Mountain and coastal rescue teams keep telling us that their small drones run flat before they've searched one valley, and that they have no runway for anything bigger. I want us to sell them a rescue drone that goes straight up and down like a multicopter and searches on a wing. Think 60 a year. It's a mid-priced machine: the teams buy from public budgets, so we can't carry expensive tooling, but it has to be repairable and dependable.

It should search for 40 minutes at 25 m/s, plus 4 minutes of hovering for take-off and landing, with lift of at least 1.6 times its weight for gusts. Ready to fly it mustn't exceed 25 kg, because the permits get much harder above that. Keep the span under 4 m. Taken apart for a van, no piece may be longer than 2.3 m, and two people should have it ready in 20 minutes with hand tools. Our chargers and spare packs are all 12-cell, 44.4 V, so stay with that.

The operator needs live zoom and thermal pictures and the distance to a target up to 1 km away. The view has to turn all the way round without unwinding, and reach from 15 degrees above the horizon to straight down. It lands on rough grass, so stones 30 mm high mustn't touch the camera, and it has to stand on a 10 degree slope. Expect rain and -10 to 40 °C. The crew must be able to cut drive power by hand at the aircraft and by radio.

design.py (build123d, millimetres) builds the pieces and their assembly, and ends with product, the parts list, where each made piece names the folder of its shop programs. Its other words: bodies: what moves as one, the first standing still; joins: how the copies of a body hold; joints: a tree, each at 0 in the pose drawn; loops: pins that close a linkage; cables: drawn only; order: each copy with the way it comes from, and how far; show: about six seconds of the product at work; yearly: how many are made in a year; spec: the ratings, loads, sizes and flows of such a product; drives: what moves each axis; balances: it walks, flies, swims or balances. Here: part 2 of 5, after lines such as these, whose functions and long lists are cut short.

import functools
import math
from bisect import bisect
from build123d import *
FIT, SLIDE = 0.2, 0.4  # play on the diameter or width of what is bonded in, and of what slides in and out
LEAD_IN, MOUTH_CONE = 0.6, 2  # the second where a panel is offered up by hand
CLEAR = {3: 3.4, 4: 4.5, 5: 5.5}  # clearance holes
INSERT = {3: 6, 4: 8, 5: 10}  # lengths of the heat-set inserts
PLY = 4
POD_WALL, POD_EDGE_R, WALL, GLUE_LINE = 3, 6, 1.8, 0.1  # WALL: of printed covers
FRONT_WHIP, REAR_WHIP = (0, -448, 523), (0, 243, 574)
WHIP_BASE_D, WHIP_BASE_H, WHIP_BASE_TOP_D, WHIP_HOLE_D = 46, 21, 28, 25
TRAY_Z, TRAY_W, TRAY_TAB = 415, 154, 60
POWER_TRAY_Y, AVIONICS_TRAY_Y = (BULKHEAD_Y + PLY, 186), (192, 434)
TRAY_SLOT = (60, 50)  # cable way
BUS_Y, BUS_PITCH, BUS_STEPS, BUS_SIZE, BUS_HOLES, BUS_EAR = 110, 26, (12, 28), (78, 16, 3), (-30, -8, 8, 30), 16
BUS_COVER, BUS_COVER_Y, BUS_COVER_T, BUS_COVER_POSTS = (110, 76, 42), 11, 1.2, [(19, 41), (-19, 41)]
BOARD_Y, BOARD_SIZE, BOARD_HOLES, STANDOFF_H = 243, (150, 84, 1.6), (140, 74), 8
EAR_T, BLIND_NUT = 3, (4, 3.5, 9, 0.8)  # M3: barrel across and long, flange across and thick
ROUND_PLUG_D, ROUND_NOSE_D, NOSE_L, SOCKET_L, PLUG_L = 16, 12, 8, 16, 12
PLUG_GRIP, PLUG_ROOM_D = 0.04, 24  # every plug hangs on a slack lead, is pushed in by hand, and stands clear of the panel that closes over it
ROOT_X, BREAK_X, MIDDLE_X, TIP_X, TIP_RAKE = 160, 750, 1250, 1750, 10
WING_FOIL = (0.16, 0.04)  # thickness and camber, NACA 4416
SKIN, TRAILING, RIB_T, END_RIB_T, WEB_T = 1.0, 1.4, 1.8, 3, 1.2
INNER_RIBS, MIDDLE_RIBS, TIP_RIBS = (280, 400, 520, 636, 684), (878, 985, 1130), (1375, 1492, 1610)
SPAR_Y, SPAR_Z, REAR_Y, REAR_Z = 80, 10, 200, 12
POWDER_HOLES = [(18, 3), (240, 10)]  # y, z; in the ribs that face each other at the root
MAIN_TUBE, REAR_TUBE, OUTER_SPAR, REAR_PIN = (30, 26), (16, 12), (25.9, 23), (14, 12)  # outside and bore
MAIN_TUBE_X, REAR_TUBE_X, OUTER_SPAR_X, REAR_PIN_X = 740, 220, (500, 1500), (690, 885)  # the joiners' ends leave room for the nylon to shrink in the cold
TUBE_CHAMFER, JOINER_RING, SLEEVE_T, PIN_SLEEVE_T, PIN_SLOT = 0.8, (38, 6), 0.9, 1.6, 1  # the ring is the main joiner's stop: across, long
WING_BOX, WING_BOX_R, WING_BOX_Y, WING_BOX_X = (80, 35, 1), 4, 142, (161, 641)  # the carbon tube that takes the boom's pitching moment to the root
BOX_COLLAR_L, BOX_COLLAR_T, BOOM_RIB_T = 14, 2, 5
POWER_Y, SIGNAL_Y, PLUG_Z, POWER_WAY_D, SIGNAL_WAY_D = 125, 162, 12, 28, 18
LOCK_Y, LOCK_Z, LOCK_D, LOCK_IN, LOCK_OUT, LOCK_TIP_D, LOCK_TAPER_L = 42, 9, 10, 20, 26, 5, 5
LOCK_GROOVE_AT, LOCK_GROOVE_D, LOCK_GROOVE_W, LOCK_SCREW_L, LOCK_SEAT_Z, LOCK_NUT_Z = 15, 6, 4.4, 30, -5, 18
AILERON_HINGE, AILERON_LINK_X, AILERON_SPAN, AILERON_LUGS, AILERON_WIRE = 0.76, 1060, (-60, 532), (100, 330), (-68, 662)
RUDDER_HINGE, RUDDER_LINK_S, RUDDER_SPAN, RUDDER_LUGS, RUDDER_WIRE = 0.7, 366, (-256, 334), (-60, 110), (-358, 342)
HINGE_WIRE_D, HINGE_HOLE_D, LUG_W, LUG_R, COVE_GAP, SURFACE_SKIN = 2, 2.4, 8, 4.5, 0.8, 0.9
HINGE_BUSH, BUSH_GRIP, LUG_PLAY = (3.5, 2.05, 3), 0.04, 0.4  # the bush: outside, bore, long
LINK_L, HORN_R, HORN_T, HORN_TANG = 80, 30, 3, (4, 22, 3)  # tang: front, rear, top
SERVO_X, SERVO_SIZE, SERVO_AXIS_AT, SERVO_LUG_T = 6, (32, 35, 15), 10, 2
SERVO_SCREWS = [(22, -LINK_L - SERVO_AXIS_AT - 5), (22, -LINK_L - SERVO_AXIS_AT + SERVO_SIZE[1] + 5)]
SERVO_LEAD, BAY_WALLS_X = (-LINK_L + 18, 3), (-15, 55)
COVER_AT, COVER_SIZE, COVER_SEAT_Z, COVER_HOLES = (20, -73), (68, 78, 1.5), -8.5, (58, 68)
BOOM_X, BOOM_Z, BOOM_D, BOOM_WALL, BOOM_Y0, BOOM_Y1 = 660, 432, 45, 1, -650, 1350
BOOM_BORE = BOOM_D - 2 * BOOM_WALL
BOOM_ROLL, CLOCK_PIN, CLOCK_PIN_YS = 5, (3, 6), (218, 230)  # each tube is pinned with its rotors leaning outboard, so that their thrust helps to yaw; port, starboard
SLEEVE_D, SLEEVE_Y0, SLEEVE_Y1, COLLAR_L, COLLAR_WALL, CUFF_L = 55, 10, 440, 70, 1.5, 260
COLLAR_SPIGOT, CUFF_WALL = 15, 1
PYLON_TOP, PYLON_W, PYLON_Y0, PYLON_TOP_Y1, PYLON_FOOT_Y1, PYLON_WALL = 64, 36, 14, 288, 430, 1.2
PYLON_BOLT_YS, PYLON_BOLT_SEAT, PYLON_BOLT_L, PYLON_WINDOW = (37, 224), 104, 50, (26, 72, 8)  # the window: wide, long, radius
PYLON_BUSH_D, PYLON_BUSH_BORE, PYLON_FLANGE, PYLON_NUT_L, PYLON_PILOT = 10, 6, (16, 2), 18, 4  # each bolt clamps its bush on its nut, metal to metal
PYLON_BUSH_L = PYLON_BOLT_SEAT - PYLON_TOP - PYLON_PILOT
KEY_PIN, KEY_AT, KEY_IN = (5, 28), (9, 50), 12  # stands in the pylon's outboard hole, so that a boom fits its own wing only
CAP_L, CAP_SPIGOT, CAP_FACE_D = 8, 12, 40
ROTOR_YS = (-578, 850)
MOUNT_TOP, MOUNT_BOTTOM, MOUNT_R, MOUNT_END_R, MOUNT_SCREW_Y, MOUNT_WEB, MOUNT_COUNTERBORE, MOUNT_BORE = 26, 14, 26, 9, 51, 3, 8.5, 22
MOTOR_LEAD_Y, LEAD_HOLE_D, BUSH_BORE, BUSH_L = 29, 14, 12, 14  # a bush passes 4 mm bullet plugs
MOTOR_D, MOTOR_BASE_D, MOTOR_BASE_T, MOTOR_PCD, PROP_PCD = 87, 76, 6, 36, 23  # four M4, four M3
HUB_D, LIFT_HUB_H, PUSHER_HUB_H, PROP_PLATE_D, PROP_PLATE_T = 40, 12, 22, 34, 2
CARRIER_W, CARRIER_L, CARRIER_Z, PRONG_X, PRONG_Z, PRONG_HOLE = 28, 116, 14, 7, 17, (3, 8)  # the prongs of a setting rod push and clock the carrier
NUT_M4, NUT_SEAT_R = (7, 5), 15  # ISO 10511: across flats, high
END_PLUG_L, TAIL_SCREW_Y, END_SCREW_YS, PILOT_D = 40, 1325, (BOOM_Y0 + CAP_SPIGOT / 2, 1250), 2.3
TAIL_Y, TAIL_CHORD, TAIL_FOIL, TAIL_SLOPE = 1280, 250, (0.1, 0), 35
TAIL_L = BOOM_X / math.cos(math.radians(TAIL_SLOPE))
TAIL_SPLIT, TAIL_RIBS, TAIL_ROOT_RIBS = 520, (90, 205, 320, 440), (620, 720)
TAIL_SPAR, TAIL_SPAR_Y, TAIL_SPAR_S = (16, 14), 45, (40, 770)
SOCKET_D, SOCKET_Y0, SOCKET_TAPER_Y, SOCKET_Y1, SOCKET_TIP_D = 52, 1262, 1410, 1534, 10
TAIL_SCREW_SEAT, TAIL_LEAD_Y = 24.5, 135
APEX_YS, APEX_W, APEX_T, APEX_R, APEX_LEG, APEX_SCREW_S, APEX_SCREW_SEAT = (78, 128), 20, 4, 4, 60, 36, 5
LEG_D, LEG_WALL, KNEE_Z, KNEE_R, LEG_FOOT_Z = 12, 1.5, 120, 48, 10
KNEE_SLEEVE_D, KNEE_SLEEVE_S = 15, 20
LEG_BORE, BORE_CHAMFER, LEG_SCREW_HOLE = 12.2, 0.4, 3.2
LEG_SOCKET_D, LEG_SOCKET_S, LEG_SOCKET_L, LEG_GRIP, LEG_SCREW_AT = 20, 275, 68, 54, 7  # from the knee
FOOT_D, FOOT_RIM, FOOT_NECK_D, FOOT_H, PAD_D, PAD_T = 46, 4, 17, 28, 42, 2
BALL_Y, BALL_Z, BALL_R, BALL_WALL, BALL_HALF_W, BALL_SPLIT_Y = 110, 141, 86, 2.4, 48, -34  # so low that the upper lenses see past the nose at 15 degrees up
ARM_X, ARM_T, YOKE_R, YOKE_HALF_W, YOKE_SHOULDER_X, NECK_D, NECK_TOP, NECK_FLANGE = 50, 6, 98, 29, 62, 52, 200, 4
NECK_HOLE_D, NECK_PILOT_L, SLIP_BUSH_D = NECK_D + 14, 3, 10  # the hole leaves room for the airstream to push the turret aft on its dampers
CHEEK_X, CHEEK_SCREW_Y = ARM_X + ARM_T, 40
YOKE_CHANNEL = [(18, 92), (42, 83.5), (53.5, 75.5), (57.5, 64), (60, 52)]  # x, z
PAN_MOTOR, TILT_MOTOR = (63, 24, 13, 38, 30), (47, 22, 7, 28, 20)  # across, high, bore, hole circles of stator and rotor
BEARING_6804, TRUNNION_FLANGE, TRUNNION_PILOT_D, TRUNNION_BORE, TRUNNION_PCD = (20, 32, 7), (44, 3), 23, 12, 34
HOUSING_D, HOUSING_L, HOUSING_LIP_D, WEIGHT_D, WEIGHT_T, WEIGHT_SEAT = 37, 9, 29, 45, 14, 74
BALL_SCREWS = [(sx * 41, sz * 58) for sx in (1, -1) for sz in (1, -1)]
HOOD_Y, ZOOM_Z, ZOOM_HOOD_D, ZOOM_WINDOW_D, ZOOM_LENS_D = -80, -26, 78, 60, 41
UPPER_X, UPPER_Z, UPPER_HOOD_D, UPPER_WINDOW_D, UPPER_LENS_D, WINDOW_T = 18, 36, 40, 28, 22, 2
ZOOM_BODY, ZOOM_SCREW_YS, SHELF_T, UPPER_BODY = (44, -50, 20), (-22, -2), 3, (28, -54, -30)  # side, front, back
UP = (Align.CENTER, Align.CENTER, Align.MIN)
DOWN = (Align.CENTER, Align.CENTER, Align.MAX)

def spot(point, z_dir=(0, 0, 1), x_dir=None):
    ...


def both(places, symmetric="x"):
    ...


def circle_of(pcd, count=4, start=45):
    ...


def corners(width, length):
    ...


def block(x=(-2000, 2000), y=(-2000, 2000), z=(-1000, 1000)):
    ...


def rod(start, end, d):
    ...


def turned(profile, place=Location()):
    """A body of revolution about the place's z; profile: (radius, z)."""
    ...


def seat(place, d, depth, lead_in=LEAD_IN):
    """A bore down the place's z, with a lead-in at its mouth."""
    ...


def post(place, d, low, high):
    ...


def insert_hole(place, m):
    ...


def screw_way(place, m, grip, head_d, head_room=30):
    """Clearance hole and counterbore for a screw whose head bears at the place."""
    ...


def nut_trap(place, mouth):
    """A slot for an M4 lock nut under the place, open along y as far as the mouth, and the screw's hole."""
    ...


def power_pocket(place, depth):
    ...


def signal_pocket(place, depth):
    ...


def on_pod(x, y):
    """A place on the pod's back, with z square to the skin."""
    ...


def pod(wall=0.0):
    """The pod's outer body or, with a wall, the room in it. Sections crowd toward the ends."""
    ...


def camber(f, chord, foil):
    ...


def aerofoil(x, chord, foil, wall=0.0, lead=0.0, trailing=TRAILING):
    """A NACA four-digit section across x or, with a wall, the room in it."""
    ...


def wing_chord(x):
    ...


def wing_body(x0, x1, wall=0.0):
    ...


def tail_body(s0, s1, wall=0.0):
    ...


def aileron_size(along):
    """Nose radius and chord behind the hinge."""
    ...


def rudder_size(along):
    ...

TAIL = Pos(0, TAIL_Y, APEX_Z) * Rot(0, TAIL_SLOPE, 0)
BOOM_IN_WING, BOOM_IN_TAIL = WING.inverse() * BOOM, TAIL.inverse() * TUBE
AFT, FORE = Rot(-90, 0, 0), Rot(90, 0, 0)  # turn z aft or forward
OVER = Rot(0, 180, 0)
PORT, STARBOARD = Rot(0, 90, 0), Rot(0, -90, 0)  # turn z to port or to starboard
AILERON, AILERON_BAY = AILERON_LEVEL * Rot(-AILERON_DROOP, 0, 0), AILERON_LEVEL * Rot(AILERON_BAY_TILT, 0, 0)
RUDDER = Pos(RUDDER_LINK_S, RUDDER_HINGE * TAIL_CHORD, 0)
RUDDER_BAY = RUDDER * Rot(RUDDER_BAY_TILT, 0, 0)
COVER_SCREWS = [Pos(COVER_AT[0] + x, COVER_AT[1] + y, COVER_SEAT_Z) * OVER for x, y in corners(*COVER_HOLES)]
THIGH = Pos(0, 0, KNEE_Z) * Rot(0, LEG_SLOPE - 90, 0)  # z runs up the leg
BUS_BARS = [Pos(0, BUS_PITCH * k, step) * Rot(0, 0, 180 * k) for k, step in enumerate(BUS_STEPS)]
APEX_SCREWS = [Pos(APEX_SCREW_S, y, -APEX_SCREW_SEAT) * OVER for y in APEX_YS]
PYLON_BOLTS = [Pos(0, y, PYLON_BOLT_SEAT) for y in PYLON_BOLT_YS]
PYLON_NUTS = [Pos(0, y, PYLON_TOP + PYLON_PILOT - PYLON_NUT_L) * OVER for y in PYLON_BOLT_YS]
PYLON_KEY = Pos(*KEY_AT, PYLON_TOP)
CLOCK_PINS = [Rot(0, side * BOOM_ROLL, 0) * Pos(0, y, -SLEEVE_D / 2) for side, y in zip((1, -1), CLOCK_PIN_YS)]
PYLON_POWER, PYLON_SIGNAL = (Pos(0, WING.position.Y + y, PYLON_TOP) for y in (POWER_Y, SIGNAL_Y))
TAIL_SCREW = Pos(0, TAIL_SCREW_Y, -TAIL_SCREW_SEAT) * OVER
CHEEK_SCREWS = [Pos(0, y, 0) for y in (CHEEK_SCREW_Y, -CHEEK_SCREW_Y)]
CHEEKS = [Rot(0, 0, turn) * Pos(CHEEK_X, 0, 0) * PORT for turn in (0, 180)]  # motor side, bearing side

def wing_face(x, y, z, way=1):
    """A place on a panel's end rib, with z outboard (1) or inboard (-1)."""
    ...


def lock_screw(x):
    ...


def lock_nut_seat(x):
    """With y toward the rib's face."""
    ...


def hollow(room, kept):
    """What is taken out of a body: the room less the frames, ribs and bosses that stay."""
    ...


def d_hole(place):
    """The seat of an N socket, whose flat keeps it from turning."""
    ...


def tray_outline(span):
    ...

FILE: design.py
def make_power_tray():
    with BuildPart() as tray:
        with BuildSketch():
            add(tray_outline(POWER_TRAY_Y))
            with Locations((0, POWER_TRAY_Y[0])):
                Rectangle(TRAY_TAB, PLY, align=(Align.CENTER, Align.MAX))
            with Locations(TRAY_SLOT):
                SlotOverall(90, 16, 90, mode=Mode.SUBTRACT)
            with Locations((-12, -24)):
                SlotOverall(110, 20, mode=Mode.SUBTRACT)
        extrude(amount=PLY)
    return tray.part


def make_avionics_tray():
    with BuildPart() as tray:
        with BuildSketch():
            add(tray_outline(AVIONICS_TRAY_Y))
            with Locations((0, BOARD_Y)):
                RectangleRounded(110, 50, 14, mode=Mode.SUBTRACT)
        extrude(amount=PLY)
    return tray.part


def make_bus_block():
    with BuildPart() as holder:
        for bar in BUS_BARS:
            with Locations(bar):
                Box(BUS_SIZE[0] + 4, BUS_PITCH, bar.position.Z, align=DOWN)
        with Locations((0, -BUS_EAR, 0)):
            Box(62, 12, EAR_T, align=UP)
        with Locations((25, -BUS_EAR, EAR_T), (-25, -BUS_EAR, EAR_T)):
            Hole(CLEAR[3] / 2)
            Cylinder(3.6, 20, align=UP, mode=Mode.SUBTRACT)
        with Locations((0, BUS_PITCH, -1)):  # cored from below
            Box(BUS_SIZE[0] - 2, BUS_PITCH - 6, 14, align=UP, mode=Mode.SUBTRACT)
        add([post(bar * Pos(x, 0, 0), 6, -INSERT[5] - 0.5, 0.01) for bar in BUS_BARS for x in BUS_HOLES], mode=Mode.SUBTRACT)
        with Locations(*((x, y, BUS_COVER[2]) for x, y in BUS_COVER_POSTS)):
            Cylinder(4, BUS_COVER[2], align=DOWN)
            Hole(PILOT_D / 2, 10)
    return holder.part


def make_bus_cover():
    """A hood over bars and lugs, with a slot for each pair of cables"""
    (width, length, height), wall = BUS_COVER, BUS_COVER_T
    tops = [step + BUS_SIZE[2] + LUG_AXIS_Z + 5 for step in BUS_STEPS]
    with BuildPart() as cover:
        add(plate((0, BUS_COVER_Y), width, length, 4, 1, height + wall))
        add(plate((0, BUS_COVER_Y), width - 2 * wall, length - 2 * wall, 4 - wall, 0, height), mode=Mode.SUBTRACT)
        add([block(y=(bar.position.Y - 5, bar.position.Y + 5), z=(0, top)) for bar, top in zip(BUS_BARS, tops)], mode=Mode.SUBTRACT)
        add(block((BUS_HOLES[1] - 6, BUS_HOLES[2] + 10), (-length, 0), (0, tops[1])), mode=Mode.SUBTRACT)
        with Locations(*((x, y, height + wall) for x, y in BUS_COVER_POSTS)):
            Hole(1.6)
    return cover.part


def make_bus_bar():
    with BuildPart() as bar:
        with BuildSketch():
            RectangleRounded(*BUS_SIZE[:2], 3)
            with Locations(*((x, 0) for x in BUS_HOLES)):
                Circle(CLEAR[5] / 2, mode=Mode.SUBTRACT)
        extrude(amount=BUS_SIZE[2])
    return bar.part


def make_supply_board():
    with BuildPart() as board:
        with BuildSketch():
            Rectangle(*BOARD_SIZE[:2])
            with GridLocations(*BOARD_HOLES, 2, 2):
                Circle(1.6, mode=Mode.SUBTRACT)
        extrude(amount=BOARD_SIZE[2])
    return board.part


def make_whip_base():
    top, foot = Pos(*FRONT_WHIP), on_pod(*FRONT_WHIP[:2])
    with BuildPart() as base:
        add(Solid.make_loft([place * Wire.make_circle(d / 2) for place, d in ((foot * Pos(0, 0, -4), WHIP_BASE_D + 2), (foot * Pos(0, 0, 2.5), WHIP_BASE_D - 3), (top, WHIP_BASE_TOP_D))]))
        add(pod(-GLUE_LINE), mode=Mode.SUBTRACT)
        add(post(top, WHIP_HOLE_D - 2 * FIT, -WHIP_BASE_H, -1))  # the spigot, on which the socket bears
        add(d_hole(top), mode=Mode.SUBTRACT)
    return base.part


# ================================================================ Legs

def round_the_knee(low, up_thigh, outside, bore):
    with BuildPart() as bent:
        with BuildLine() as path:
            FilletPolyline((0, 0, low), (0, 0, KNEE_Z), (THIGH * Pos(0, 0, up_thigh)).position, radius=KNEE_R)
        with BuildSketch(Plane.XY.offset(low)):
            Circle(outside / 2)
            Circle(bore / 2, mode=Mode.SUBTRACT)
        sweep(path=path.line)
    return bent.part


def make_leg():
    with BuildPart() as leg:
        add(round_the_knee(LEG_FOOT_Z, LEG_SOCKET_S + LEG_GRIP, LEG_D, LEG_D - 2 * LEG_WALL))
        add(post(THIGH * Pos(0, 0, LEG_SOCKET_S + LEG_SCREW_AT) * FORE, LEG_SCREW_HOLE, -10, 10), mode=Mode.SUBTRACT)
    return leg.part


def make_knee_sleeve():
    return round_the_knee(KNEE_Z - KNEE_SLEEVE_S, KNEE_SLEEVE_S, KNEE_SLEEVE_D, LEG_D)


def drill_point(d):
    return d / 2 / math.tan(math.radians(59))


def leg_bore(mouth, depth):
    """The drilled seat of a leg, down the place's z."""
    r = LEG_BORE / 2
    return turned([(0, 0), (r + BORE_CHAMFER, 0), (r, -BORE_CHAMFER), (r, -depth), (0, -depth - drill_point(LEG_BORE))], mouth)


def make_leg_socket():
    cross = Pos(0, 0, LEG_SCREW_AT) * FORE
    with BuildPart() as socket:
        Cylinder(LEG_SOCKET_D / 2, LEG_SOCKET_L, align=UP)
        chamfer(socket.edges().filter_by(GeomType.CIRCLE), LEAD_IN)
        add(leg_bore(OVER, LEG_GRIP), mode=Mode.SUBTRACT)
        add([post(cross, LEG_SCREW_HOLE, 0, 10), post(cross, 3, -10, 0)], mode=Mode.SUBTRACT)  # the far wall is tapped M3
    return socket.part


FOOT_PROFILE = [(FOOT_D / 2, 0), (FOOT_D / 2, FOOT_RIM), (FOOT_NECK_D / 2 + 4, FOOT_RIM + 5), (FOOT_NECK_D / 2, FOOT_H - 1), (FOOT_NECK_D / 2 - 1, FOOT_H)]
FOOT_GRIP = FOOT_H + PAD_T - LEG_FOOT_Z


def make_foot():
    with BuildPart() as foot:
        with BuildSketch(Plane.XZ):
            Polygon((0, 0), *FOOT_PROFILE, (0, FOOT_H), align=None)
        revolve(axis=Axis.Z)
        add(leg_bore(Pos(0, 0, FOOT_H), FOOT_GRIP), mode=Mode.SUBTRACT)
    return foot.part


def make_foot_pad():
    with BuildPart() as pad:
        Cylinder(PAD_D / 2, PAD_T, align=UP)
    return pad.part


# ================================================================ Wings

def slot_bar(place, d, low, high, flare=0):
    """Round, drawn out along the place's y; flare: the angle at which it widens from its low end."""
    with BuildPart() as bar:
        with BuildSketch(Plane.XY.offset(low)):
            SlotCenterToCenter(PIN_SLOT, d, 90)
        extrude(amount=high - low, taper=-flare)
    return place * bar.part.solid()


def pin_sleeve(place, tube, depth):
    """Takes a rear tube: close in z, which sets the panel's incidence, and free along the chord. Gives the sleeve, and its bore and mouth"""
    d = tube[0] + FIT
    return slot_bar(place, d + 2 * PIN_SLEEVE_T, -depth, 0), [slot_bar(place, d, -depth - 5, 1), slot_bar(place, d, -MOUTH_CONE, 0.5, 45)]


def receiver_blocks(x, seats_from):
    """Behind an outboard rib: the housing of a lock and its nut, and the seats of the sockets"""
    return [post(wing_face(x, LOCK_Y, LOCK_Z), LOCK_D + 7, -LOCK_OUT, 0), post(lock_screw(x), 13, -45, 20), lock_nut_seat(x) * block((-5.5, 5.5), (-6, LOCK_GROOVE_AT), (-15, 3)),
            block((x - 10, x), (seats_from, SIGNAL_Y + 12), (PLUG_Z - 12, PLUG_Z + 12))]


def receiver_cuts(x):
    return [seat(wing_face(x, LOCK_Y, LOCK_Z), LOCK_D + SLIDE, LOCK_OUT + 5), screw_way(lock_screw(x), 4, LOCK_SCREW_L, 8.4), *nut_trap(lock_nut_seat(x), LOCK_GROOVE_AT + 1),
            signal_pocket(wing_face(x, SIGNAL_Y, PLUG_Z), SOCKET_L)]


def pin_boss(x):
    """Behind a root rib, round its lock pin"""
    return rod((x, LOCK_Y, LOCK_Z), (x + LOCK_IN + 3, LOCK_Y, LOCK_Z), LOCK_D + 8)


def pin_seat(x):
    return seat(wing_face(x, LOCK_Y, LOCK_Z, -1), LOCK_D + FIT, LOCK_IN)


def rib_windows(x, thick):
    chord = wing_chord(x)
    front, back = SPAR_Y + 22, min(REAR_Y - 16, 0.62 * chord)
    with BuildPart() as windows:
        with BuildSketch(Plane.YZ.offset(x)):
            with Locations((0.125 * chord, camber(0.125, chord, WING_FOIL))):
                Circle(0.042 * chord)
            with Locations(((front + back) / 2, camber(0.5, chord, WING_FOIL))):
                SlotOverall(back - front, 0.085 * chord)
        extrude(amount=thick, both=True)
    return windows.solids()


def wing_frame(ribs, sleeves):
    """Ribs with their windows and spar collars, and the shear web"""
    kept = [block(x=(x - RIB_T / 2, x + RIB_T / 2)) - rib_windows(x, RIB_T) for x in ribs]
    kept += [rod((x - 6, SPAR_Y, SPAR_Z), (x + 6, SPAR_Y, SPAR_Z), d + 3.4) for x, d in sleeves]
    (first, d), (last, _) = sleeves[0], sleeves[-1]
    return [*kept, block(y=(SPAR_Y - WEB_T / 2, SPAR_Y + WEB_T / 2)) - block(x=(first, last), z=(SPAR_Z - d / 2 - 0.5, SPAR_Z + d / 2 + 0.5))]


def pylon_plan(z, y1, wall=0.0):
    return Face(spot((0, 0, z), (-1, 0, 0), (0, 0, 1)) * aerofoil(0, y1 - PYLON_Y0, (PYLON_W / (y1 - PYLON_Y0), 0), wall, PYLON_Y0, 4))


def wing_box(*stations):
    """A body round the torsion tube's axis; stations: x, and how far it stands out from the tube's outside."""
    outlines = []
    for x, out in stations:
        with BuildSketch(Plane.YZ.offset(x)) as outline:
            with Locations((WING_BOX_Y, PLUG_Z)):
                RectangleRounded(WING_BOX[0] + 2 * out, WING_BOX[1] + 2 * out, WING_BOX_R + out)
        outlines.append(outline.sketch.wire())
    return Solid.make_loft(outlines, ruled=True)


def make_torsion_tube():
    width, height, wall = WING_BOX
    with BuildPart() as box:
        with BuildSketch():
            RectangleRounded(height, width, WING_BOX_R)
            RectangleRounded(height - 2 * wall, width - 2 * wall, WING_BOX_R - wall, mode=Mode.SUBTRACT)
        extrude(amount=WING_BOX_X[1] - WING_BOX_X[0])
    return box.part


def flanged_seat(place, length):
    """For a pylon's bush or nut whose flange ends at the place."""
    r, flange_r = (PYLON_BUSH_D + FIT) / 2, (PYLON_FLANGE[0] + SLIDE) / 2
    return turned([(0, 35), (flange_r, 35), (flange_r, -PYLON_FLANGE[1]), (r + LEAD_IN, -PYLON_FLANGE[1]), (r, -PYLON_FLANGE[1] - LEAD_IN), (r, -length), (0, -length)], place)


def make_inner_wing():
    bolts, key = [BOOM_IN_WING * place for place in PYLON_BOLTS], BOOM_IN_WING * PYLON_KEY * OVER
    power, signal = BOOM_IN_WING * PYLON_POWER * OVER, BOOM_IN_WING * PYLON_SIGNAL * OVER
    boom_rib, box_end, key_out, underside = INNER_RIBS[-2], WING_BOX_X[1], KEY_PIN[1] - KEY_IN, PYLON_TOP - PYLON_BOLT_SEAT
    collars = [(ROOT_X, ROOT_X + BOX_COLLAR_L), (box_end - BOX_COLLAR_L, box_end + 2)]
    root_sleeve, root_bore = pin_sleeve(wing_face(ROOT_X, REAR_Y, REAR_Z, -1), REAR_TUBE, REAR_TUBE_X - ROOT_X)
    break_sleeve, break_bore = pin_sleeve(wing_face(BREAK_X, REAR_Y, REAR_Z), REAR_PIN, BREAK_X - INNER_RIBS[-1])
    kept = [*wing_frame(INNER_RIBS, [(x, MAIN_TUBE[0]) for x in (ROOT_X + 6, *INNER_RIBS[-2:], MAIN_TUBE_X - 2)]), pin_boss(ROOT_X), *receiver_blocks(BREAK_X, SIGNAL_Y - 12),
            rod((ROOT_X, SPAR_Y, SPAR_Z), (BREAK_X, SPAR_Y, SPAR_Z), MAIN_TUBE[0] + SLIDE + 2 * SLEEVE_T), root_sleeve, break_sleeve,
            block((ROOT_X, REAR_TUBE_X - 2), (REAR_Y - WEB_T / 2, REAR_Y + WEB_T / 2)),
            block((boom_rib - BOOM_RIB_T / 2, boom_rib + BOOM_RIB_T / 2), (bolts[0].position.Y - 6, bolts[1].position.Y + 6)),
            *(wing_box((x0, BOX_COLLAR_T), (x1, BOX_COLLAR_T)) for x0, x1 in collars),
            *(block(span, sorted(WING_BOX_Y + side * (WING_BOX[0] / 2 + out) for out in (-WING_BOX[2], BOX_COLLAR_T + FIT))) for span in collars for side in (1, -1)),  # webs from the collars to the skins
            *(turned([(0, 30), (10, 30), (10, -6), (7.5, -10), (7.5, -60), (0, -60)], place) for place in bolts), post(key, KEY_PIN[0] + 4, -key_out, 1),
            *(block(INNER_RIBS[-2:], (place.position.Y - 2, place.position.Y + 2)) - rod((BOOM_X + 17, 0, 10), (BOOM_X + 17, 300, 10), 8) for place in bolts),
            block((BOOM_X - 12, BOOM_X + 12), (POWER_Y - 15, SIGNAL_Y + 12), (-30, -5))]
    box_way = wing_box((ROOT_X - 1, FIT / 2 + LEAD_IN + 1), (ROOT_X + LEAD_IN, FIT / 2), (ROOT_X + BOX_COLLAR_L + 1, FIT / 2), (INNER_RIBS[0] - 5, LEAD_IN),
                       (box_end - BOX_COLLAR_L - 1, LEAD_IN), (box_end - BOX_COLLAR_L + 2, FIT / 2), (box_end, FIT / 2))
    with BuildPart() as wing:
        add(wing_body(ROOT_X, BREAK_X))
        add(BOOM_IN_WING * Solid.extrude(pylon_plan(PYLON_TOP, PYLON_TOP_Y1), (0, 0, 20)))  # the pylon's flat seat
        add(hollow(wing_body(ROOT_X + END_RIB_T, BREAK_X - END_RIB_T, SKIN), kept), mode=Mode.SUBTRACT)
        add([seat(wing_face(ROOT_X, SPAR_Y, SPAR_Z, -1), MAIN_TUBE[0] + SLIDE, BREAK_X - ROOT_X - END_RIB_T - 1, MOUTH_CONE), *root_bore, *break_bore, box_way], mode=Mode.SUBTRACT)
        add([seat(wing_face(BREAK_X, SPAR_Y, SPAR_Z), OUTER_SPAR[0] + 2 * SLIDE, 10, MOUTH_CONE), wing_box((box_end - 1, -WING_BOX[2]), (box_end + 3, -WING_BOX[2]))], mode=Mode.SUBTRACT)
        add([pin_seat(ROOT_X), *receiver_cuts(BREAK_X), *(post(wing_face(ROOT_X, y, z), 8, -1, END_RIB_T + 1) for y, z in POWDER_HOLES)], mode=Mode.SUBTRACT)
        add([power_pocket(power, SOCKET_L), signal_pocket(signal, SOCKET_L), seat(key, KEY_PIN[0] + 1, key_out + 1),
             *(flanged_seat(place, 1 - underside) for place in bolts)], mode=Mode.SUBTRACT)
        add(slot_bar(bolts[1], PYLON_BUSH_D + FIT, underside - 1, -PYLON_BUSH_L), mode=Mode.SUBTRACT)  # the front nut locates the pylon, and the rear one clocks it
    return wing.part


def cove(size, span, grow=0.0):
    """The room that a control surface swings in."""
    sections = []
    for along in (span[0] - COVE_GAP - 2 * grow, span[1] + COVE_GAP + 2 * grow):
        nose = size(along)[0]
        r, lip = nose + COVE_GAP + grow, -nose / 2 - grow
        high = math.sqrt(r * r - lip * lip)
        points = [(along, y, z) for y, z in ((lip, high), (lip, 40), (120, 40), (120, -40), (lip, -40), (lip, -high))]
        sections.append(Wire([*Wire.make_polygon(points, close=False).edges(), Edge.make_three_point_arc(points[-1], (along, -r, 0), points[0])]))
    return Solid.make_loft(sections, ruled=True)


def hinge_kept(place, size, span):
    return [place * cove(size, span, 1.4), *(place * rod((end - 11, 0, 0), (end + 11, 0, 0), 7) for end in span)]


def fixed_bushes(span, lugs):
    """The mouths of the bushes' seats in the cove's ends and in its lugs."""
    return [Pos(span[0] - COVE_GAP, 0, 0) * PORT, *(Pos(at + LUG_W / 2, 0, 0) * PORT for at in lugs), Pos(span[1] + COVE_GAP, 0, 0) * STARBOARD]


def moving_bushes(span, lugs):
    """Those that face them in the control surface."""
    return [Pos(span[0], 0, 0) * STARBOARD, *(Pos(at + LUG_W / 2 + LUG_PLAY, 0, 0) * STARBOARD for at in lugs), Pos(span[1], 0, 0) * PORT]


def bush_seat(place):
    return seat(place, HINGE_BUSH[0] - BUSH_GRIP, HINGE_BUSH[2], LEAD_IN / 2)


def hinge_cuts(place, size, span, lugs, hole):
    knuckles = [solid for at in lugs for solid in (block((at - LUG_W / 2, at + LUG_W / 2), (-30, 0), (-LUG_R, LUG_R)), rod((at - LUG_W / 2, 0, 0), (at + LUG_W / 2, 0, 0), 2 * LUG_R))]
    return [place * hollow(cove(size, span), knuckles), place * rod((hole[0], 0, 0), (hole[1], 0, 0), HINGE_HOLE_D), *(bush_seat(place * mouth) for mouth in fixed_bushes(span, lugs))]


def plate(at, width, length, radius, low, high):
    with BuildSketch(Plane.XY.offset(low)) as outline:
        with Locations(at):
            RectangleRounded(width, length, radius)
    return Solid.extrude(outline.sketch.face(), (0, 0, high - low))


def bay_kept(bay):
    """A servo's bay: walls from skin to skin with the servo's posts, and the frame and bosses of its cover"""
    (x0, x1), (front, back) = BAY_WALLS_X, (y for _, y in SERVO_SCREWS)
    walls = block((x0, x1), (front - RIB_T / 2, back + RIB_T / 2), (-40, 40)) - [block((x0 + RIB_T, x1 - RIB_T), (front + RIB_T / 2, back - RIB_T / 2)), rod((x0 - 1, *SERVO_LEAD), (x1 + 1, *SERVO_LEAD), 12)]
    return [bay * walls, bay * plate(COVER_AT, COVER_SIZE[0] + 5, COVER_SIZE[1] + 5, 7, -16, COVER_SEAT_Z + 2.5), *(post(bay * place, 7.5, -9.5, 1) for place in COVER_SCREWS),
            *(post(bay * Pos(x, y, SERVO_LUG_T / 2), 8, 0, 40) for x, y in SERVO_SCREWS)]


def bay_cuts(bay):
    return [bay * plate(COVER_AT, COVER_SIZE[0] + 0.6, COVER_SIZE[1] + 0.6, 5.3, -25, COVER_SEAT_Z), bay * plate(COVER_AT, COVER_SIZE[0] - 17, COVER_SIZE[1] - 18, 3, -25, SERVO_LUG_T / 2),
            *(post(bay * place, 2.3, -11, 1) for place in COVER_SCREWS), *(post(bay * Pos(x, y, SERVO_LUG_T / 2), 2.3, -1, 8.5) for x, y in SERVO_SCREWS)]


def aileron_fittings():
    return (hinge_kept(AILERON, aileron_size, AILERON_SPAN),
            hinge_cuts(AILERON, aileron_size, AILERON_SPAN, AILERON_LUGS, (AILERON_WIRE[0], AILERON_WIRE[1] + 30)))

def make_middle_wing():
    hinge, hinge_ways = aileron_fittings()
    kept = [*wing_frame(MIDDLE_RIBS, [(x, OUTER_SPAR[0]) for x in (BREAK_X + 6, *MIDDLE_RIBS, MIDDLE_X - 6)]), pin_boss(BREAK_X), *hinge, *bay_kept(AILERON_BAY),
            *(rod((x - 8, REAR_Y, REAR_Z), (x + 10, REAR_Y, REAR_Z), REAR_PIN[0] + 4) for x in (BREAK_X + 6, MIDDLE_RIBS[0]))]
    bores = [seat(wing_face(BREAK_X, y, z, -1), d, depth) for y, z, d, depth in ((SPAR_Y, SPAR_Z, OUTER_SPAR[0] + FIT, TIP_X), (REAR_Y, REAR_Z, REAR_PIN[0] + FIT, REAR_PIN_X[1] - BREAK_X),
                                                                                 (SIGNAL_Y, PLUG_Z, PLUG_ROOM_D, PLUG_L))]
    with BuildPart() as wing:
        add(wing_body(BREAK_X, MIDDLE_X))
        add(hollow(wing_body(BREAK_X + END_RIB_T, MIDDLE_X - END_RIB_T, SKIN), kept), mode=Mode.SUBTRACT)
        add([*bores, pin_seat(BREAK_X), *hinge_ways, *bay_cuts(AILERON_BAY), *rib_windows(MIDDLE_X, END_RIB_T + 1)], mode=Mode.SUBTRACT)
    return wing.part


def make_tip_wing():
    hinge, hinge_ways = aileron_fittings()
    rake = Pos(TIP_X, 0, 0) * Rot(0, 0, TIP_RAKE)
    kept = [*wing_frame(TIP_RIBS, [(x, OUTER_SPAR[0]) for x in (MIDDLE_X + 6, *TIP_RIBS[:2])]), *hinge, rake * block(x=(-END_RIB_T, 100))]
    with BuildPart() as wing:
        add(wing_body(MIDDLE_X, TIP_X + 2))
        add(rake * block(x=(0, 100)), mode=Mode.SUBTRACT)
        add(hollow(wing_body(MIDDLE_X + END_RIB_T, TIP_X, SKIN), kept), mode=Mode.SUBTRACT)
        add([seat(wing_face(MIDDLE_X, SPAR_Y, SPAR_Z, -1), OUTER_SPAR[0] + FIT, OUTER_SPAR_X[1] - MIDDLE_X + 1), *hinge_ways, *rib_windows(MIDDLE_X, END_RIB_T + 1)], mode=Mode.SUBTRACT)
    return wing.part


def surface_body(size, span, wall=0.0):
    sections = []
    for along in span:
        r, chord = size(along)
        lean = math.asin((r - TRAILING / 2) / chord)
        r, end = r - wall, chord * (0.84 if wall else 1)
        y, z = r * math.sin(lean), r * math.cos(lean)
        tail = z - (end - y) * math.tan(lean)
        points = [(along, y, z), (along, end, tail), (along, end, -tail), (along, y, -z)]
        sections.append(Wire([*Wire.make_polygon(points, close=False).edges(), Edge.make_three_point_arc(points[-1], (along, -r, 0), points[0])]))
    return Solid.make_loft(sections, ruled=True)


def control_surface(size, span, lugs):
    ribs = [block(x=(at - LUG_W / 2 - 2, at + LUG_W / 2 + 2)) for at in lugs] + [block(x=(-2.5, HORN_T + 2.5)), block(x=(span[1] - 100, span[1] - 100 + RIB_T))]
    mouths = moving_bushes(span, lugs)
    with BuildPart() as surface:
        add(surface_body(size, span))
        add(hollow(surface_body(size, (span[0] + END_RIB_T, span[1] - END_RIB_T), SURFACE_SKIN), [*ribs, *(post(mouth, 7, -HINGE_BUSH[2] - 1.5, 0) for mouth in mouths)]), mode=Mode.SUBTRACT)
        add([block((at - LUG_W / 2 - LUG_PLAY, at + LUG_W / 2 + LUG_PLAY), (-30, LUG_R + 1)) for at in lugs], mode=Mode.SUBTRACT)
        add([bush_seat(mouth) for mouth in mouths], mode=Mode.SUBTRACT)
        add(rod((span[0] - 1, 0, 0), (span[1] + 1, 0, 0), HINGE_HOLE_D), mode=Mode.SUBTRACT)
        add(rod((span[0] - 1, 27, 0), (span[1] + 1, 27, 0), 5), mode=Mode.SUBTRACT)  # vent and drain through the ribs
        add(block((-FIT / 2, HORN_T + FIT / 2), (HORN_TANG[0] - FIT / 2, HORN_TANG[1] + FIT / 2), (-30, HORN_TANG[2])), mode=Mode.SUBTRACT)
    return surface.part


def make_aileron():
    return control_surface(aileron_size, AILERON_SPAN, AILERON_LUGS)


def make_ruddervator():
    return control_surface(rudder_size, RUDDER_SPAN, RUDDER_LUGS)


def hinge_wire(ends):
    with BuildPart() as wire:
        Cylinder(HINGE_WIRE_D / 2, ends[1] - ends[0], align=UP)
    return wire.part


def make_aileron_wire():
    return hinge_wire(AILERON_WIRE)


def make_ruddervator_wire():
    return hinge_wire(RUDDER_WIRE)


def make_horn():
    front, rear, top = HORN_TANG
    with BuildPart() as horn:
        with BuildSketch(Plane.XY.offset(-HORN_T / 2)) as outline:
            Polygon((front, top), (front, -13), (-7, -HORN_R), (0, -HORN_R - 8), (rear, -13), (rear, top), align=None)
            fillet(outline.vertices().filter_by_position(Axis.Y, -50, -20), 4.5)
        extrude(amount=HORN_T, dir=(0, 0, 1))
        with Locations((0, -HORN_R, 0)):
            Hole(1.5)  # M3
    return horn.part


def make_servo_cover():
    with BuildPart() as cover:
        with BuildSketch():
            RectangleRounded(*COVER_SIZE[:2], 5)
            with GridLocations(*COVER_HOLES, 2, 2):
                Circle(1.6, mode=Mode.SUBTRACT)
            with Locations((1.5 - COVER_AT[0], -LINK_L - COVER_AT[1])):  # for the servo's arm
                SlotOverall(32, 7, 90, mode=Mode.SUBTRACT)
        extrude(amount=COVER_SIZE[2] / 2, both=True)
    return cover.part


def make_joiner_ring():
    """Bonded on the main joiner, and shut in between the port fairing and its wing"""
    with BuildPart() as ring:
        Cylinder(JOINER_RING[0] / 2, JOINER_RING[1], align=DOWN)
        chamfer(ring.edges().filter_by(GeomType.CIRCLE), LEAD_IN)
        add(seat(Location(), MAIN_TUBE[0] + FIT, JOINER_RING[1] + 1), mode=Mode.SUBTRACT)
    return ring.part


def make_lock_pin():
    r = LOCK_D / 2
    with BuildPart() as pin:
        with BuildSketch(Plane.XZ):
            Polygon((0, -LOCK_IN), (r - LEAD_IN, -LOCK_IN), (r, LEAD_IN - LOCK_IN), (r, LOCK_OUT - LOCK_TAPER_L), (LOCK_TIP_D / 2, LOCK_OUT), (0, LOCK_OUT), align=None)
            with Locations((LOCK_GROOVE_D / 2, LOCK_GROOVE_AT)):
                Rectangle(r, LOCK_GROOVE_W, align=(Align.MIN, Align.CENTER), mode=Mode.SUBTRACT)
        revolve(axis=Axis.Z)
    return pin.part


# ================================================================ Tail

def tail_windows(s, thick):
    with BuildPart() as windows:
        with BuildSketch(Plane.YZ.offset(s)):
            with Locations((104, 0)):
                SlotOverall(84, 13)
            with Locations((21, 0)):
                Circle(5)
        extrude(amount=thick, both=True)
    return windows.solids()


def tail_frame(ribs, ends):
    """Ribs with their windows, spar collars and the hinge's cove"""
    return [*(block(x=(s - RIB_T / 2, s + RIB_T / 2)) - tail_windows(s, RIB_T) for s in ribs),
            *(rod((s - 7, TAIL_SPAR_Y, 0), (s + 7, TAIL_SPAR_Y, 0), TAIL_SPAR[0] + 3.4) for s in (*ribs, *ends)), *hinge_kept(RUDDER, rudder_size, RUDDER_SPAN)]


def rudder_ways():
    return hinge_cuts(RUDDER, rudder_size, RUDDER_SPAN, RUDDER_LUGS, (RUDDER_WIRE[0] - 30, RUDDER_WIRE[1]))


def make_tail_panel():
    centre = TAIL.inverse()
    kept = [*tail_frame(TAIL_RIBS, [TAIL_SPLIT - 7]), *bay_kept(RUDDER_BAY), centre * block(x=(-100, END_RIB_T), z=(0, 2000)),
            *(block((-20, APEX_LEG + 3), (y - APEX_W / 2 - 2, y + APEX_W / 2 + 2), (-20, APEX_T / 2 + 3)) for y in APEX_YS)]
    slots = [block((low, high), (y - (APEX_W + FIT) / 2, y + (APEX_W + FIT) / 2), (-deep, (APEX_T + FIT) / 2))
             for y in APEX_YS for low, high, deep in ((-20, APEX_LEG + 1, (APEX_T + FIT) / 2), (-20, 5, 5))]
    with BuildPart() as panel:
        add(tail_body(-20, TAIL_SPLIT))
        add(centre * block(x=(-100, 0.1), z=(0, 2000)), mode=Mode.SUBTRACT)  # the mitre at the apex
        add(hollow(tail_body(-15, TAIL_SPLIT - END_RIB_T, SKIN), kept), mode=Mode.SUBTRACT)
        add([seat(Pos(TAIL_SPLIT, TAIL_SPAR_Y, 0) * PORT, TAIL_SPAR[0] + FIT, TAIL_SPLIT - TAIL_SPAR_S[0] + 1), *rudder_ways(), *bay_cuts(RUDDER_BAY),
             *tail_windows(TAIL_SPLIT, END_RIB_T + 1), *slots, *(screw_way(place, 4, APEX_SCREW_SEAT + 6, 8.4) for place in APEX_SCREWS)], mode=Mode.SUBTRACT)
    return panel.part


def make_tail_root():
    r, axis = SOCKET_D / 2, BOOM_IN_TAIL * AFT
    socket = turned([(0, SOCKET_Y0), (r - 1.6, SOCKET_Y0), (r, SOCKET_Y0 + 12), (r, SOCKET_TAPER_Y), (r - 5, SOCKET_TAPER_Y + 55), (SOCKET_TIP_D / 2, SOCKET_Y1), (0, SOCKET_Y1)], axis)
    plug_room = turned([(0, BOOM_Y1 + END_RIB_T), (r - WALL, BOOM_Y1 + END_RIB_T), (r - WALL, SOCKET_TAPER_Y), (r - 5 - WALL, SOCKET_TAPER_Y + 55), (5, SOCKET_Y1 - 8), (0, SOCKET_Y1 - 8)], axis)
    with BuildPart() as root:
        add(tail_body(TAIL_SPLIT, TAIL_L))
        add(socket)
        add(hollow(tail_body(TAIL_SPLIT + END_RIB_T, TAIL_L - r - 3, SKIN), tail_frame(TAIL_ROOT_RIBS, [TAIL_SPLIT + 7, TAIL_SPAR_S[1]])), mode=Mode.SUBTRACT)
        add([seat(Pos(TAIL_SPLIT, TAIL_SPAR_Y, 0) * STARBOARD, TAIL_SPAR[0] + FIT, TAIL_SPAR_S[1] - TAIL_SPLIT), *rudder_ways(), *tail_windows(TAIL_SPLIT, END_RIB_T + 1),
             seat(BOOM_IN_TAIL * Pos(0, SOCKET_Y0, 0) * FORE, BOOM_D + SLIDE, BOOM_Y1 - SOCKET_Y0), plug_room, seat(BOOM_IN_TAIL * Pos(0, BOOM_Y1, 0) * FORE, PLUG_ROOM_D, PLUG_L),
             rod((TAIL_L - r - 6, TAIL_LEAD_Y, 0), (TAIL_L - 10, TAIL_LEAD_Y, 0), 12), screw_way(BOOM_IN_TAIL * TAIL_SCREW, 4, 5, 8.4)], mode=Mode.SUBTRACT)
    return root.part


def make_apex_plate():
    slope = math.radians(TAIL_SLOPE)
    with BuildPart() as strip:
        with BuildSketch(Plane.XZ):
            with BuildLine():
                FilletPolyline(*((side * APEX_LEG * math.cos(slope), -abs(side) * APEX_LEG * math.sin(slope)) for side in (-1, 0, 1)), radius=APEX_R + APEX_T / 2)
            trace(line_width=APEX_T)
        extrude(amount=APEX_W / 2, both=True)
        with Locations(*(Rot(0, side * TAIL_SLOPE, 0) * Pos(side * APEX_SCREW_S, 0, 0) for side in (1, -1))):
            Hole(2, APEX_T)  # M4
    return strip.part


# ================================================================ Booms

def boom_holes():
    """Place along the boom, diameter, and whether the hole is on top (1) or below (-1)."""
    at_rotor = [(-MOUNT_SCREW_Y, CLEAR[4]), (0, CLEAR[3]), (MOTOR_LEAD_Y, LEAD_HOLE_D), (MOUNT_SCREW_Y, CLEAR[4])]
    return [*((y + at, d, 1) for y in ROTOR_YS for at, d in at_rotor), *((plug.position.Y, LEAD_HOLE_D, 1) for plug in (PYLON_POWER, PYLON_SIGNAL)),
            *((y, CLOCK_PIN[0] + FIT / 2, -1) for y in CLOCK_PIN_YS), *((y, 3.2, -1) for y in END_SCREW_YS), (TAIL_SCREW_Y, CLEAR[4], -1)]


def make_boom():
    with BuildPart() as boom:
        with BuildSketch(Plane.XZ.offset(-BOOM_Y1)):
            Circle(BOOM_D / 2)
            Circle(BOOM_BORE / 2, mode=Mode.SUBTRACT)
        extrude(amount=BOOM_Y1 - BOOM_Y0)
        add([rod((0, y, 0), (0, y, side * BOOM_D), d) for y, d, side in boom_holes()], mode=Mode.SUBTRACT)
    return boom.part


SPIGOT_R, BOOM_SEAT_R = SLEEVE_D / 2 - COLLAR_WALL - FIT / 2, (BOOM_D + FIT) / 2


def make_pylon():
    r, y0, y1 = SLEEVE_D / 2, SLEEVE_Y0 - COLLAR_SPIGOT, SLEEVE_Y1 + COLLAR_SPIGOT
    sleeve = turned([(0, y0), (SPIGOT_R - 0.5, y0), (SPIGOT_R, y0 + 0.5), (SPIGOT_R, SLEEVE_Y0), (r, SLEEVE_Y0), (r, SLEEVE_Y1), (SPIGOT_R, SLEEVE_Y1),
                     (SPIGOT_R, y1 - 0.5), (SPIGOT_R - 0.5, y1), (0, y1)], AFT)
    keys, window_y = both([PYLON_KEY]), (PYLON_POWER.position.Y + PYLON_SIGNAL.position.Y) / 2
    lands = [block(y=(y - 12, y + 12)) for y in PYLON_BOLT_YS]  # solid under each bolt
    fin_room = Solid.make_loft([pylon_plan(z, y, PYLON_WALL).outer_wire() for z, y in ((16, PYLON_FOOT_Y1 - 40), (PYLON_TOP - 3, PYLON_TOP_Y1 - 20))], ruled=True)
    with BuildPart() as pylon:
        add(sleeve)
        add(Solid.make_loft([pylon_plan(z, y).outer_wire() for z, y in ((14, PYLON_FOOT_Y1), (PYLON_TOP, PYLON_TOP_Y1))], ruled=True))
        add(hollow(fin_room, [*lands, *(post(key, KEY_PIN[0] + 4, -KEY_IN - 2, 0) for key in keys)]), mode=Mode.SUBTRACT)
        add(hollow(rod((0, SLEEVE_Y0 + 4, 0), (0, SLEEVE_Y1 - 4, 0), SLEEVE_D - 2 * PYLON_WALL), [*lands, block(y=(0, PYLON_BOLT_YS[0]))]), mode=Mode.SUBTRACT)
        add(seat(Pos(0, y0, 0) * FORE, BOOM_D + FIT, y1 - y0 + 1), mode=Mode.SUBTRACT)
        add(plate((0, window_y), *PYLON_WINDOW, PYLON_TOP - 4, PYLON_TOP + 1), mode=Mode.SUBTRACT)
        add([*(flanged_seat(place, PYLON_NUT_L) for place in PYLON_NUTS), *(seat(key, KEY_PIN[0] + FIT, KEY_IN) for key in keys),
             *(post(place, CLOCK_PIN[0] + FIT / 2, -1, CLOCK_PIN[1]) for place in CLOCK_PINS)], mode=Mode.SUBTRACT)
    return pylon.part


def flanged_profile(length):
    """From the small end to the flange's face, which lies at z = 0."""
    r, (flange_d, flange_t) = PYLON_BUSH_D / 2, PYLON_FLANGE
    return [(r - LEAD_IN, -length), (r, LEAD_IN - length), (r, -flange_t), (flange_d / 2, -flange_t), (flange_d / 2, 0)]


def flanged_sleeve(length, bore):
    with BuildPart() as sleeve:
        with BuildSketch(Plane.XZ):
            Polygon((bore / 2, -length), *flanged_profile(length), (bore / 2, 0), align=None)
        revolve(axis=Axis.Z)
    return sleeve.part


def make_pylon_bush():
    return flanged_sleeve(PYLON_BUSH_L, PYLON_BUSH_BORE)


def make_pylon_nut():
    return flanged_sleeve(PYLON_NUT_L, 5)  # M5


def make_boom_cuff():
    """Fairs the pylon's sleeve into the boom."""
    r, spigot = SLEEVE_D / 2, COLLAR_SPIGOT
    with BuildPart() as cuff:
        with BuildSketch(Plane.XZ):
            Polygon((BOOM_SEAT_R + LEAD_IN, -spigot), (SPIGOT_R - 0.5, -spigot), (SPIGOT_R, 0.5 - spigot), (SPIGOT_R, 0), (r, 0), (r - 0.6, CUFF_L / 2), (BOOM_SEAT_R + 1.1, CUFF_L),
                    (BOOM_SEAT_R, CUFF_L), (BOOM_SEAT_R, CUFF_L - 25), (r - 0.6 - CUFF_WALL, CUFF_L / 2), (r - CUFF_WALL, 4), (BOOM_SEAT_R, 4), (BOOM_SEAT_R, LEAD_IN - spigot), align=None)
        revolve(axis=Axis.Z)
    return cuff.part


def make_boom_collar():
    with BuildPart() as collar:
        Cylinder(SLEEVE_D / 2, COLLAR_L, align=UP)
        Hole(SLEEVE_D / 2 - COLLAR_WALL)
    return collar.part


IN_BOOM_R, CAP_PILOT_L = (BOOM_BORE - SLIDE) / 2, 11
CAP_PILOT = Pos(0, -IN_BOOM_R, -CAP_SPIGOT / 2) * FORE
CAP_SPIGOT_PROFILE = [(IN_BOOM_R - 1, -CAP_SPIGOT), (IN_BOOM_R, 1 - CAP_SPIGOT), (IN_BOOM_R, 0)]
CAP_HEAD_PROFILE = [(BOOM_D / 2, 0), (BOOM_D / 2 - 1, CAP_L - 1.5), (CAP_FACE_D / 2, CAP_L)]


def make_boom_cap():
    with BuildPart() as cap:
        with BuildSketch(Plane.XZ):
            Polygon((0, -CAP_SPIGOT), *CAP_SPIGOT_PROFILE, *CAP_HEAD_PROFILE, (0, CAP_L), align=None)
        revolve(axis=Axis.Z)
        add(post(CAP_PILOT, PILOT_D, -CAP_PILOT_L, 1), mode=Mode.SUBTRACT)
    return cap.part


def make_boom_plug():
    """Closes the boom's tail end, and holds the socket and the tail's nut; its own screw goes into its tongue"""
    screw_z = END_SCREW_YS[1] - BOOM_Y1
    with BuildPart() as plug:
        Cylinder(IN_BOOM_R, END_PLUG_L, align=DOWN)
        chamfer(plug.edges().group_by(Axis.Z)[0], 1)
        add(post(Location(), 2 * (IN_BOOM_R - WALL), -END_PLUG_L - 1, -10) & block(y=(-BOOM_D, 7)), mode=Mode.SUBTRACT)  # cored from the front
        add(post(Location(), 2 * IN_BOOM_R, screw_z - 7, 5 - END_PLUG_L) & block((-6, 6), (10, BOOM_D)))
        add([signal_pocket(Location(), END_PLUG_L + 1), *nut_trap(Pos(0, NUT_SEAT_R, TAIL_SCREW_Y - BOOM_Y1) * AFT, -30), post(Pos(0, 0, screw_z) * AFT, PILOT_D, 0, BOOM_D)], mode=Mode.SUBTRACT)
    return plug.part


def mount_outline():
    with BuildSketch() as outline:
        lean = math.asin((MOUNT_R - MOUNT_END_R) / MOUNT_SCREW_Y)
        c, s = math.cos(lean), math.sin(lean)
        with BuildLine():
            for turn in (1, -1):
                waist, end = [(turn * MOUNT_R * c, turn * way * MOUNT_R * s) for way in (-1, 1)], [(turn * way * MOUNT_END_R * c, turn * (MOUNT_SCREW_Y + MOUNT_END_R * s)) for way in (1, -1)]
                ThreePointArc(waist[0], (turn * MOUNT_R, 0), waist[1])
                Line(waist[1], end[0])
                ThreePointArc(end[0], (0, turn * (MOUNT_SCREW_Y + MOUNT_END_R)), end[1])
                Line(end[1], (-waist[0][0], -waist[0][1]))
        make_face()
    return outline.sketch


def make_motor_mount():
    with BuildPart() as mount:
        extrude(Pos(0, 0, MOUNT_BOTTOM) * mount_outline(), MOUNT_TOP - MOUNT_BOTTOM, dir=(0, 0, 1))
        Cylinder(BOOM_D / 2, 200, rotation=(90, 0, 0), mode=Mode.SUBTRACT)
        with Locations((0, MOUNT_SCREW_Y, MOUNT_TOP), (0, -MOUNT_SCREW_Y, MOUNT_TOP), *((x, y, MOUNT_TOP) for x, y in circle_of(MOTOR_PCD))):
            Hole(CLEAR[4] / 2)
        with Locations((0, MOTOR_LEAD_Y, MOUNT_TOP)):
            Hole(LEAD_HOLE_D / 2)
        with Locations((0, 0, MOUNT_TOP)):
            Hole(MOUNT_BORE / 2)
        with Locations(*((x, y, MOUNT_TOP - MOUNT_WEB) for x, y in circle_of(MOTOR_PCD))):
            Cylinder(MOUNT_COUNTERBORE / 2, 20, align=DOWN, mode=Mode.SUBTRACT)
    return mount.part


PRONG_HOLES = [Pos(x, y, PRONG_Z) * (AFT if y > 0 else FORE) for x, y in corners(2 * PRONG_X, CARRIER_L)]


def make_controller_carrier():
    """The motor mount's screws clamp the boom's wall against it, and it leads the speed controller's heat into wall and mount"""
    with BuildPart() as carrier:
        with BuildSketch(Plane.XZ):
            Circle(BOOM_BORE / 2)
            with Locations((0, CARRIER_Z)):
                Rectangle(CARRIER_W, BOOM_D, align=(Align.CENTER, Align.MIN), mode=Mode.INTERSECT)
        extrude(amount=CARRIER_L / 2, both=True)
        for y, d in ((-MOUNT_SCREW_Y, 4), (0, 3), (MOTOR_LEAD_Y, LEAD_HOLE_D), (MOUNT_SCREW_Y, 4)):  # M4, M3, the leads' way, M4
            with Locations((0, y, BOOM_BORE / 2)):
                Hole(d / 2)
        add([post(place, PRONG_HOLE[0], -PRONG_HOLE[1], 1) for place in PRONG_HOLES], mode=Mode.SUBTRACT)
    return carrier.part


def make_propeller_plate():
    with BuildPart() as washer:
        with BuildSketch():
            Circle(PROP_PLATE_D / 2)
            Circle(4, mode=Mode.SUBTRACT)
            with Locations(*circle_of(PROP_PCD)):
                Circle(1.6, mode=Mode.SUBTRACT)
        extrude(amount=PROP_PLATE_T)
    return washer.part


# ================================================================ Gimbal

def globe(r):
    return PORT * Solid.make_sphere(r)


def yoke_channel(side):
    path = Edge.make_spline([Vector(side * x, 0, z) for x, z in YOKE_CHANNEL])
    return Solid.sweep(Face(Wire.make_circle(2.2, Plane(path @ 0, z_dir=path % 0))), path)


CHEEK_R = math.sqrt(BALL_R ** 2 - CHEEK_X ** 2)


def make_gimbal_yoke():
    motor_side, bearing_side = CHEEKS
    with BuildPart() as yoke:
        add(globe(YOKE_R) & block((-YOKE_SHOULDER_X, YOKE_SHOULDER_X), (-YOKE_HALF_W, YOKE_HALF_W), (44, 200)))
        add(post(Location(), NECK_D, BALL_R - 5, NECK_TOP))
        add(globe(BALL_R + 2) & block(x=(-ARM_X, ARM_X)), mode=Mode.SUBTRACT)
        for side, cheek in zip((1, -1), CHEEKS):
            add(globe(BALL_R) & block(x=sorted((side * ARM_X, side * CHEEK_X))))
            add(post(cheek, 2 * CHEEK_R + 0.8, 0, 20), mode=Mode.SUBTRACT)
            add([post(cheek * place, 4, -ARM_T - 1, 1) for place in CHEEK_SCREWS], mode=Mode.SUBTRACT)
            add(yoke_channel(side), mode=Mode.SUBTRACT)
        add(post(Location(), NECK_D - 6, BALL_R - 10, NECK_TOP - NECK_FLANGE), mode=Mode.SUBTRACT)
        with Locations((0, 0, NECK_TOP)):
            Cylinder((PAN_MOTOR[2] - FIT / 2) / 2, NECK_PILOT_L, align=UP)  # centres the yoke in the pan rotor's bore
            chamfer(yoke.edges().group_by(Axis.Z)[-1], LEAD_IN / 2)
            Hole(SLIP_BUSH_D / 2, 10)
            with Locations(*circle_of(PAN_MOTOR[4])):
                Hole(CLEAR[3] / 2, 10)
        add([post(motor_side, 10, -ARM_T - 1, 1), *(post(motor_side * Pos(x, y), CLEAR[3], -ARM_T - 1, 1) for x, y in circle_of(TILT_MOTOR[3]))], mode=Mode.SUBTRACT)
        add([seat(bearing_side, TRUNNION_PILOT_D + FIT, ARM_T + 1), *(post(bearing_side * Pos(x, y), 4, -ARM_T - 1, 1) for x, y in circle_of(TRUNNION_PCD, 3, 0))], mode=Mode.SUBTRACT)
    return yoke.part


def make_gimbal_cheek():
    home = CHEEKS[0].inverse()
    with BuildPart() as cheek:
        add(home * (globe(BALL_R) & block(x=(CHEEK_X, 100))))
        add(hollow(home * globe(BALL_R - 2), [post(place, 10, -1, 30) for place in CHEEK_SCREWS]), mode=Mode.SUBTRACT)
        add([screw_way(place * Pos(0, 0, 2.5), 3, 2.5, 6.4) for place in CHEEK_SCREWS], mode=Mode.SUBTRACT)
        add(home * block((CHEEK_X - 1, CHEEK_X + 5), (-2.5, 2.5), (52, 75)), mode=Mode.SUBTRACT)  # the cable's notch
    return cheek.part


def ball_screw(x, z):
    return Pos(x, BALL_SPLIT_Y, z) * FORE


def ball_room(kept):
    return hollow(globe(BALL_R - BALL_WALL) & block(x=(3 - BALL_HALF_W, BALL_HALF_W - 3)), [*(post(ball_screw(x, z), 11, -10, 30) for x, z in BALL_SCREWS), *kept])


TILT_ROTOR_X = ARM_X - TILT_MOTOR[1]
BEARING_AT, WEIGHT_AT = Pos(-BALL_HALF_W, 0, 0) * STARBOARD, FORE * Pos(0, 0, -WEIGHT_SEAT)


def make_ball_back():
    with BuildPart() as shell:
        add(globe(BALL_R) & block((-BALL_HALF_W, BALL_HALF_W), (BALL_SPLIT_Y, 100)))
        add(ball_room([post(PORT, TILT_MOTOR[0] + 7, TILT_ROTOR_X - 3, 60), post(BEARING_AT, HOUSING_D + 6, -HOUSING_L - 2, 1), post(WEIGHT_AT, 18, -20, 0)]), mode=Mode.SUBTRACT)
        add(post(PORT, TILT_MOTOR[0] + 2, TILT_ROTOR_X, 60), mode=Mode.SUBTRACT)
        add([post(PORT * Pos(x, y), CLEAR[3], TILT_ROTOR_X - 4, 40) for x, y in circle_of(TILT_MOTOR[4])], mode=Mode.SUBTRACT)
        add(seat(BEARING_AT, HOUSING_D + FIT, HOUSING_L), mode=Mode.SUBTRACT)
        add(post(BEARING_AT, HOUSING_LIP_D + 2, -HOUSING_L - 3, 0), mode=Mode.SUBTRACT)
        add([insert_hole(WEIGHT_AT, 4), *(insert_hole(ball_screw(x, z), 3) for x, z in BALL_SCREWS)], mode=Mode.SUBTRACT)
    return shell.part


HOUSING_SEAT_R = (BEARING_6804[1] + 0.02) / 2  # H7 seat of a 6804
HOUSING_BORE = [(HOUSING_SEAT_R + 0.5, 0), (HOUSING_SEAT_R, -0.5), (HOUSING_SEAT_R, -BEARING_6804[2]), (HOUSING_LIP_D / 2, -BEARING_6804[2]), (HOUSING_LIP_D / 2, -HOUSING_L)]


def make_bearing_housing():
    with BuildPart() as housing:
        with BuildSketch(Plane.XZ):
            Polygon(*HOUSING_BORE, (HOUSING_D / 2, -HOUSING_L), (HOUSING_D / 2, 0), align=None)
        revolve(axis=Axis.Z)
    return housing.part


def make_balance_weight():
    """Brings the ball's centre of mass onto the tilt axis"""
    with BuildPart() as weight:
        Cylinder(WEIGHT_D / 2, WEIGHT_T, align=UP)
        Hole(CLEAR[4] / 2)
    return weight.part


WINDOWS = [Pos(x, HOOD_Y + 2 * WINDOW_T, z) * FORE for x, z in ((0, ZOOM_Z), (-UPPER_X, UPPER_Z), (UPPER_X, UPPER_Z))]
SHELF_Z = ZOOM_Z + ZOOM_BODY[0] / 2


def make_ball_front():
    with BuildPart() as shell:
        add(globe(BALL_R) & block((-BALL_HALF_W, BALL_HALF_W), (HOOD_Y, BALL_SPLIT_Y)))
        with BuildSketch(Plane.XZ.offset(-BALL_SPLIT_Y + 5)):  # the lens hoods
            with Locations((0, ZOOM_Z)):
                Circle(ZOOM_HOOD_D / 2)
            with Locations((0, UPPER_Z)):
                SlotCenterToCenter(2 * UPPER_X, UPPER_HOOD_D)
        extrude(amount=BALL_SPLIT_Y - 5 - HOOD_Y)
        add(ball_room([block(y=(-100, -66))]), mode=Mode.SUBTRACT)
        add(block((-ZOOM_BODY[0] / 2, ZOOM_BODY[0] / 2), (-68, ZOOM_SCREW_YS[1] + 7), (SHELF_Z, SHELF_Z + SHELF_T)))  # the zoom camera's shelf
        with Locations(*((0, y, SHELF_Z + SHELF_T) for y in ZOOM_SCREW_YS)):
            Hole(CLEAR[3] / 2, SHELF_T + 1)
        for place, window, lens in zip(WINDOWS, (ZOOM_WINDOW_D, UPPER_WINDOW_D, UPPER_WINDOW_D), (ZOOM_LENS_D, UPPER_LENS_D, UPPER_LENS_D)):
            add(seat(place * Pos(0, 0, 2 * WINDOW_T), window + 2 * FIT, 2 * WINDOW_T), mode=Mode.SUBTRACT)
            add(post(place, lens + FIT, -16, 1), mode=Mode.SUBTRACT)
        add([screw_way(ball_screw(x, z) * Pos(0, 0, 2.5), 3, 2.5, 6.4) for x, z in BALL_SCREWS], mode=Mode.SUBTRACT)
    return shell.part


TRUNNION_PILOT_L = CHEEK_X - BALL_HALF_W
TRUNNION_END, JOURNAL_R = -TRUNNION_PILOT_L - BEARING_6804[2], (BEARING_6804[0] + 0.01) / 2  # k5 seat of a 6804
TRUNNION_PROFILE = [(JOURNAL_R - 0.5, TRUNNION_END), (JOURNAL_R, TRUNNION_END + 0.5), (JOURNAL_R, -TRUNNION_PILOT_L), (TRUNNION_PILOT_D / 2, -TRUNNION_PILOT_L),
                    (TRUNNION_PILOT_D / 2, 0), (TRUNNION_FLANGE[0] / 2, 0), (TRUNNION_FLANGE[0] / 2, TRUNNION_FLANGE[1])]
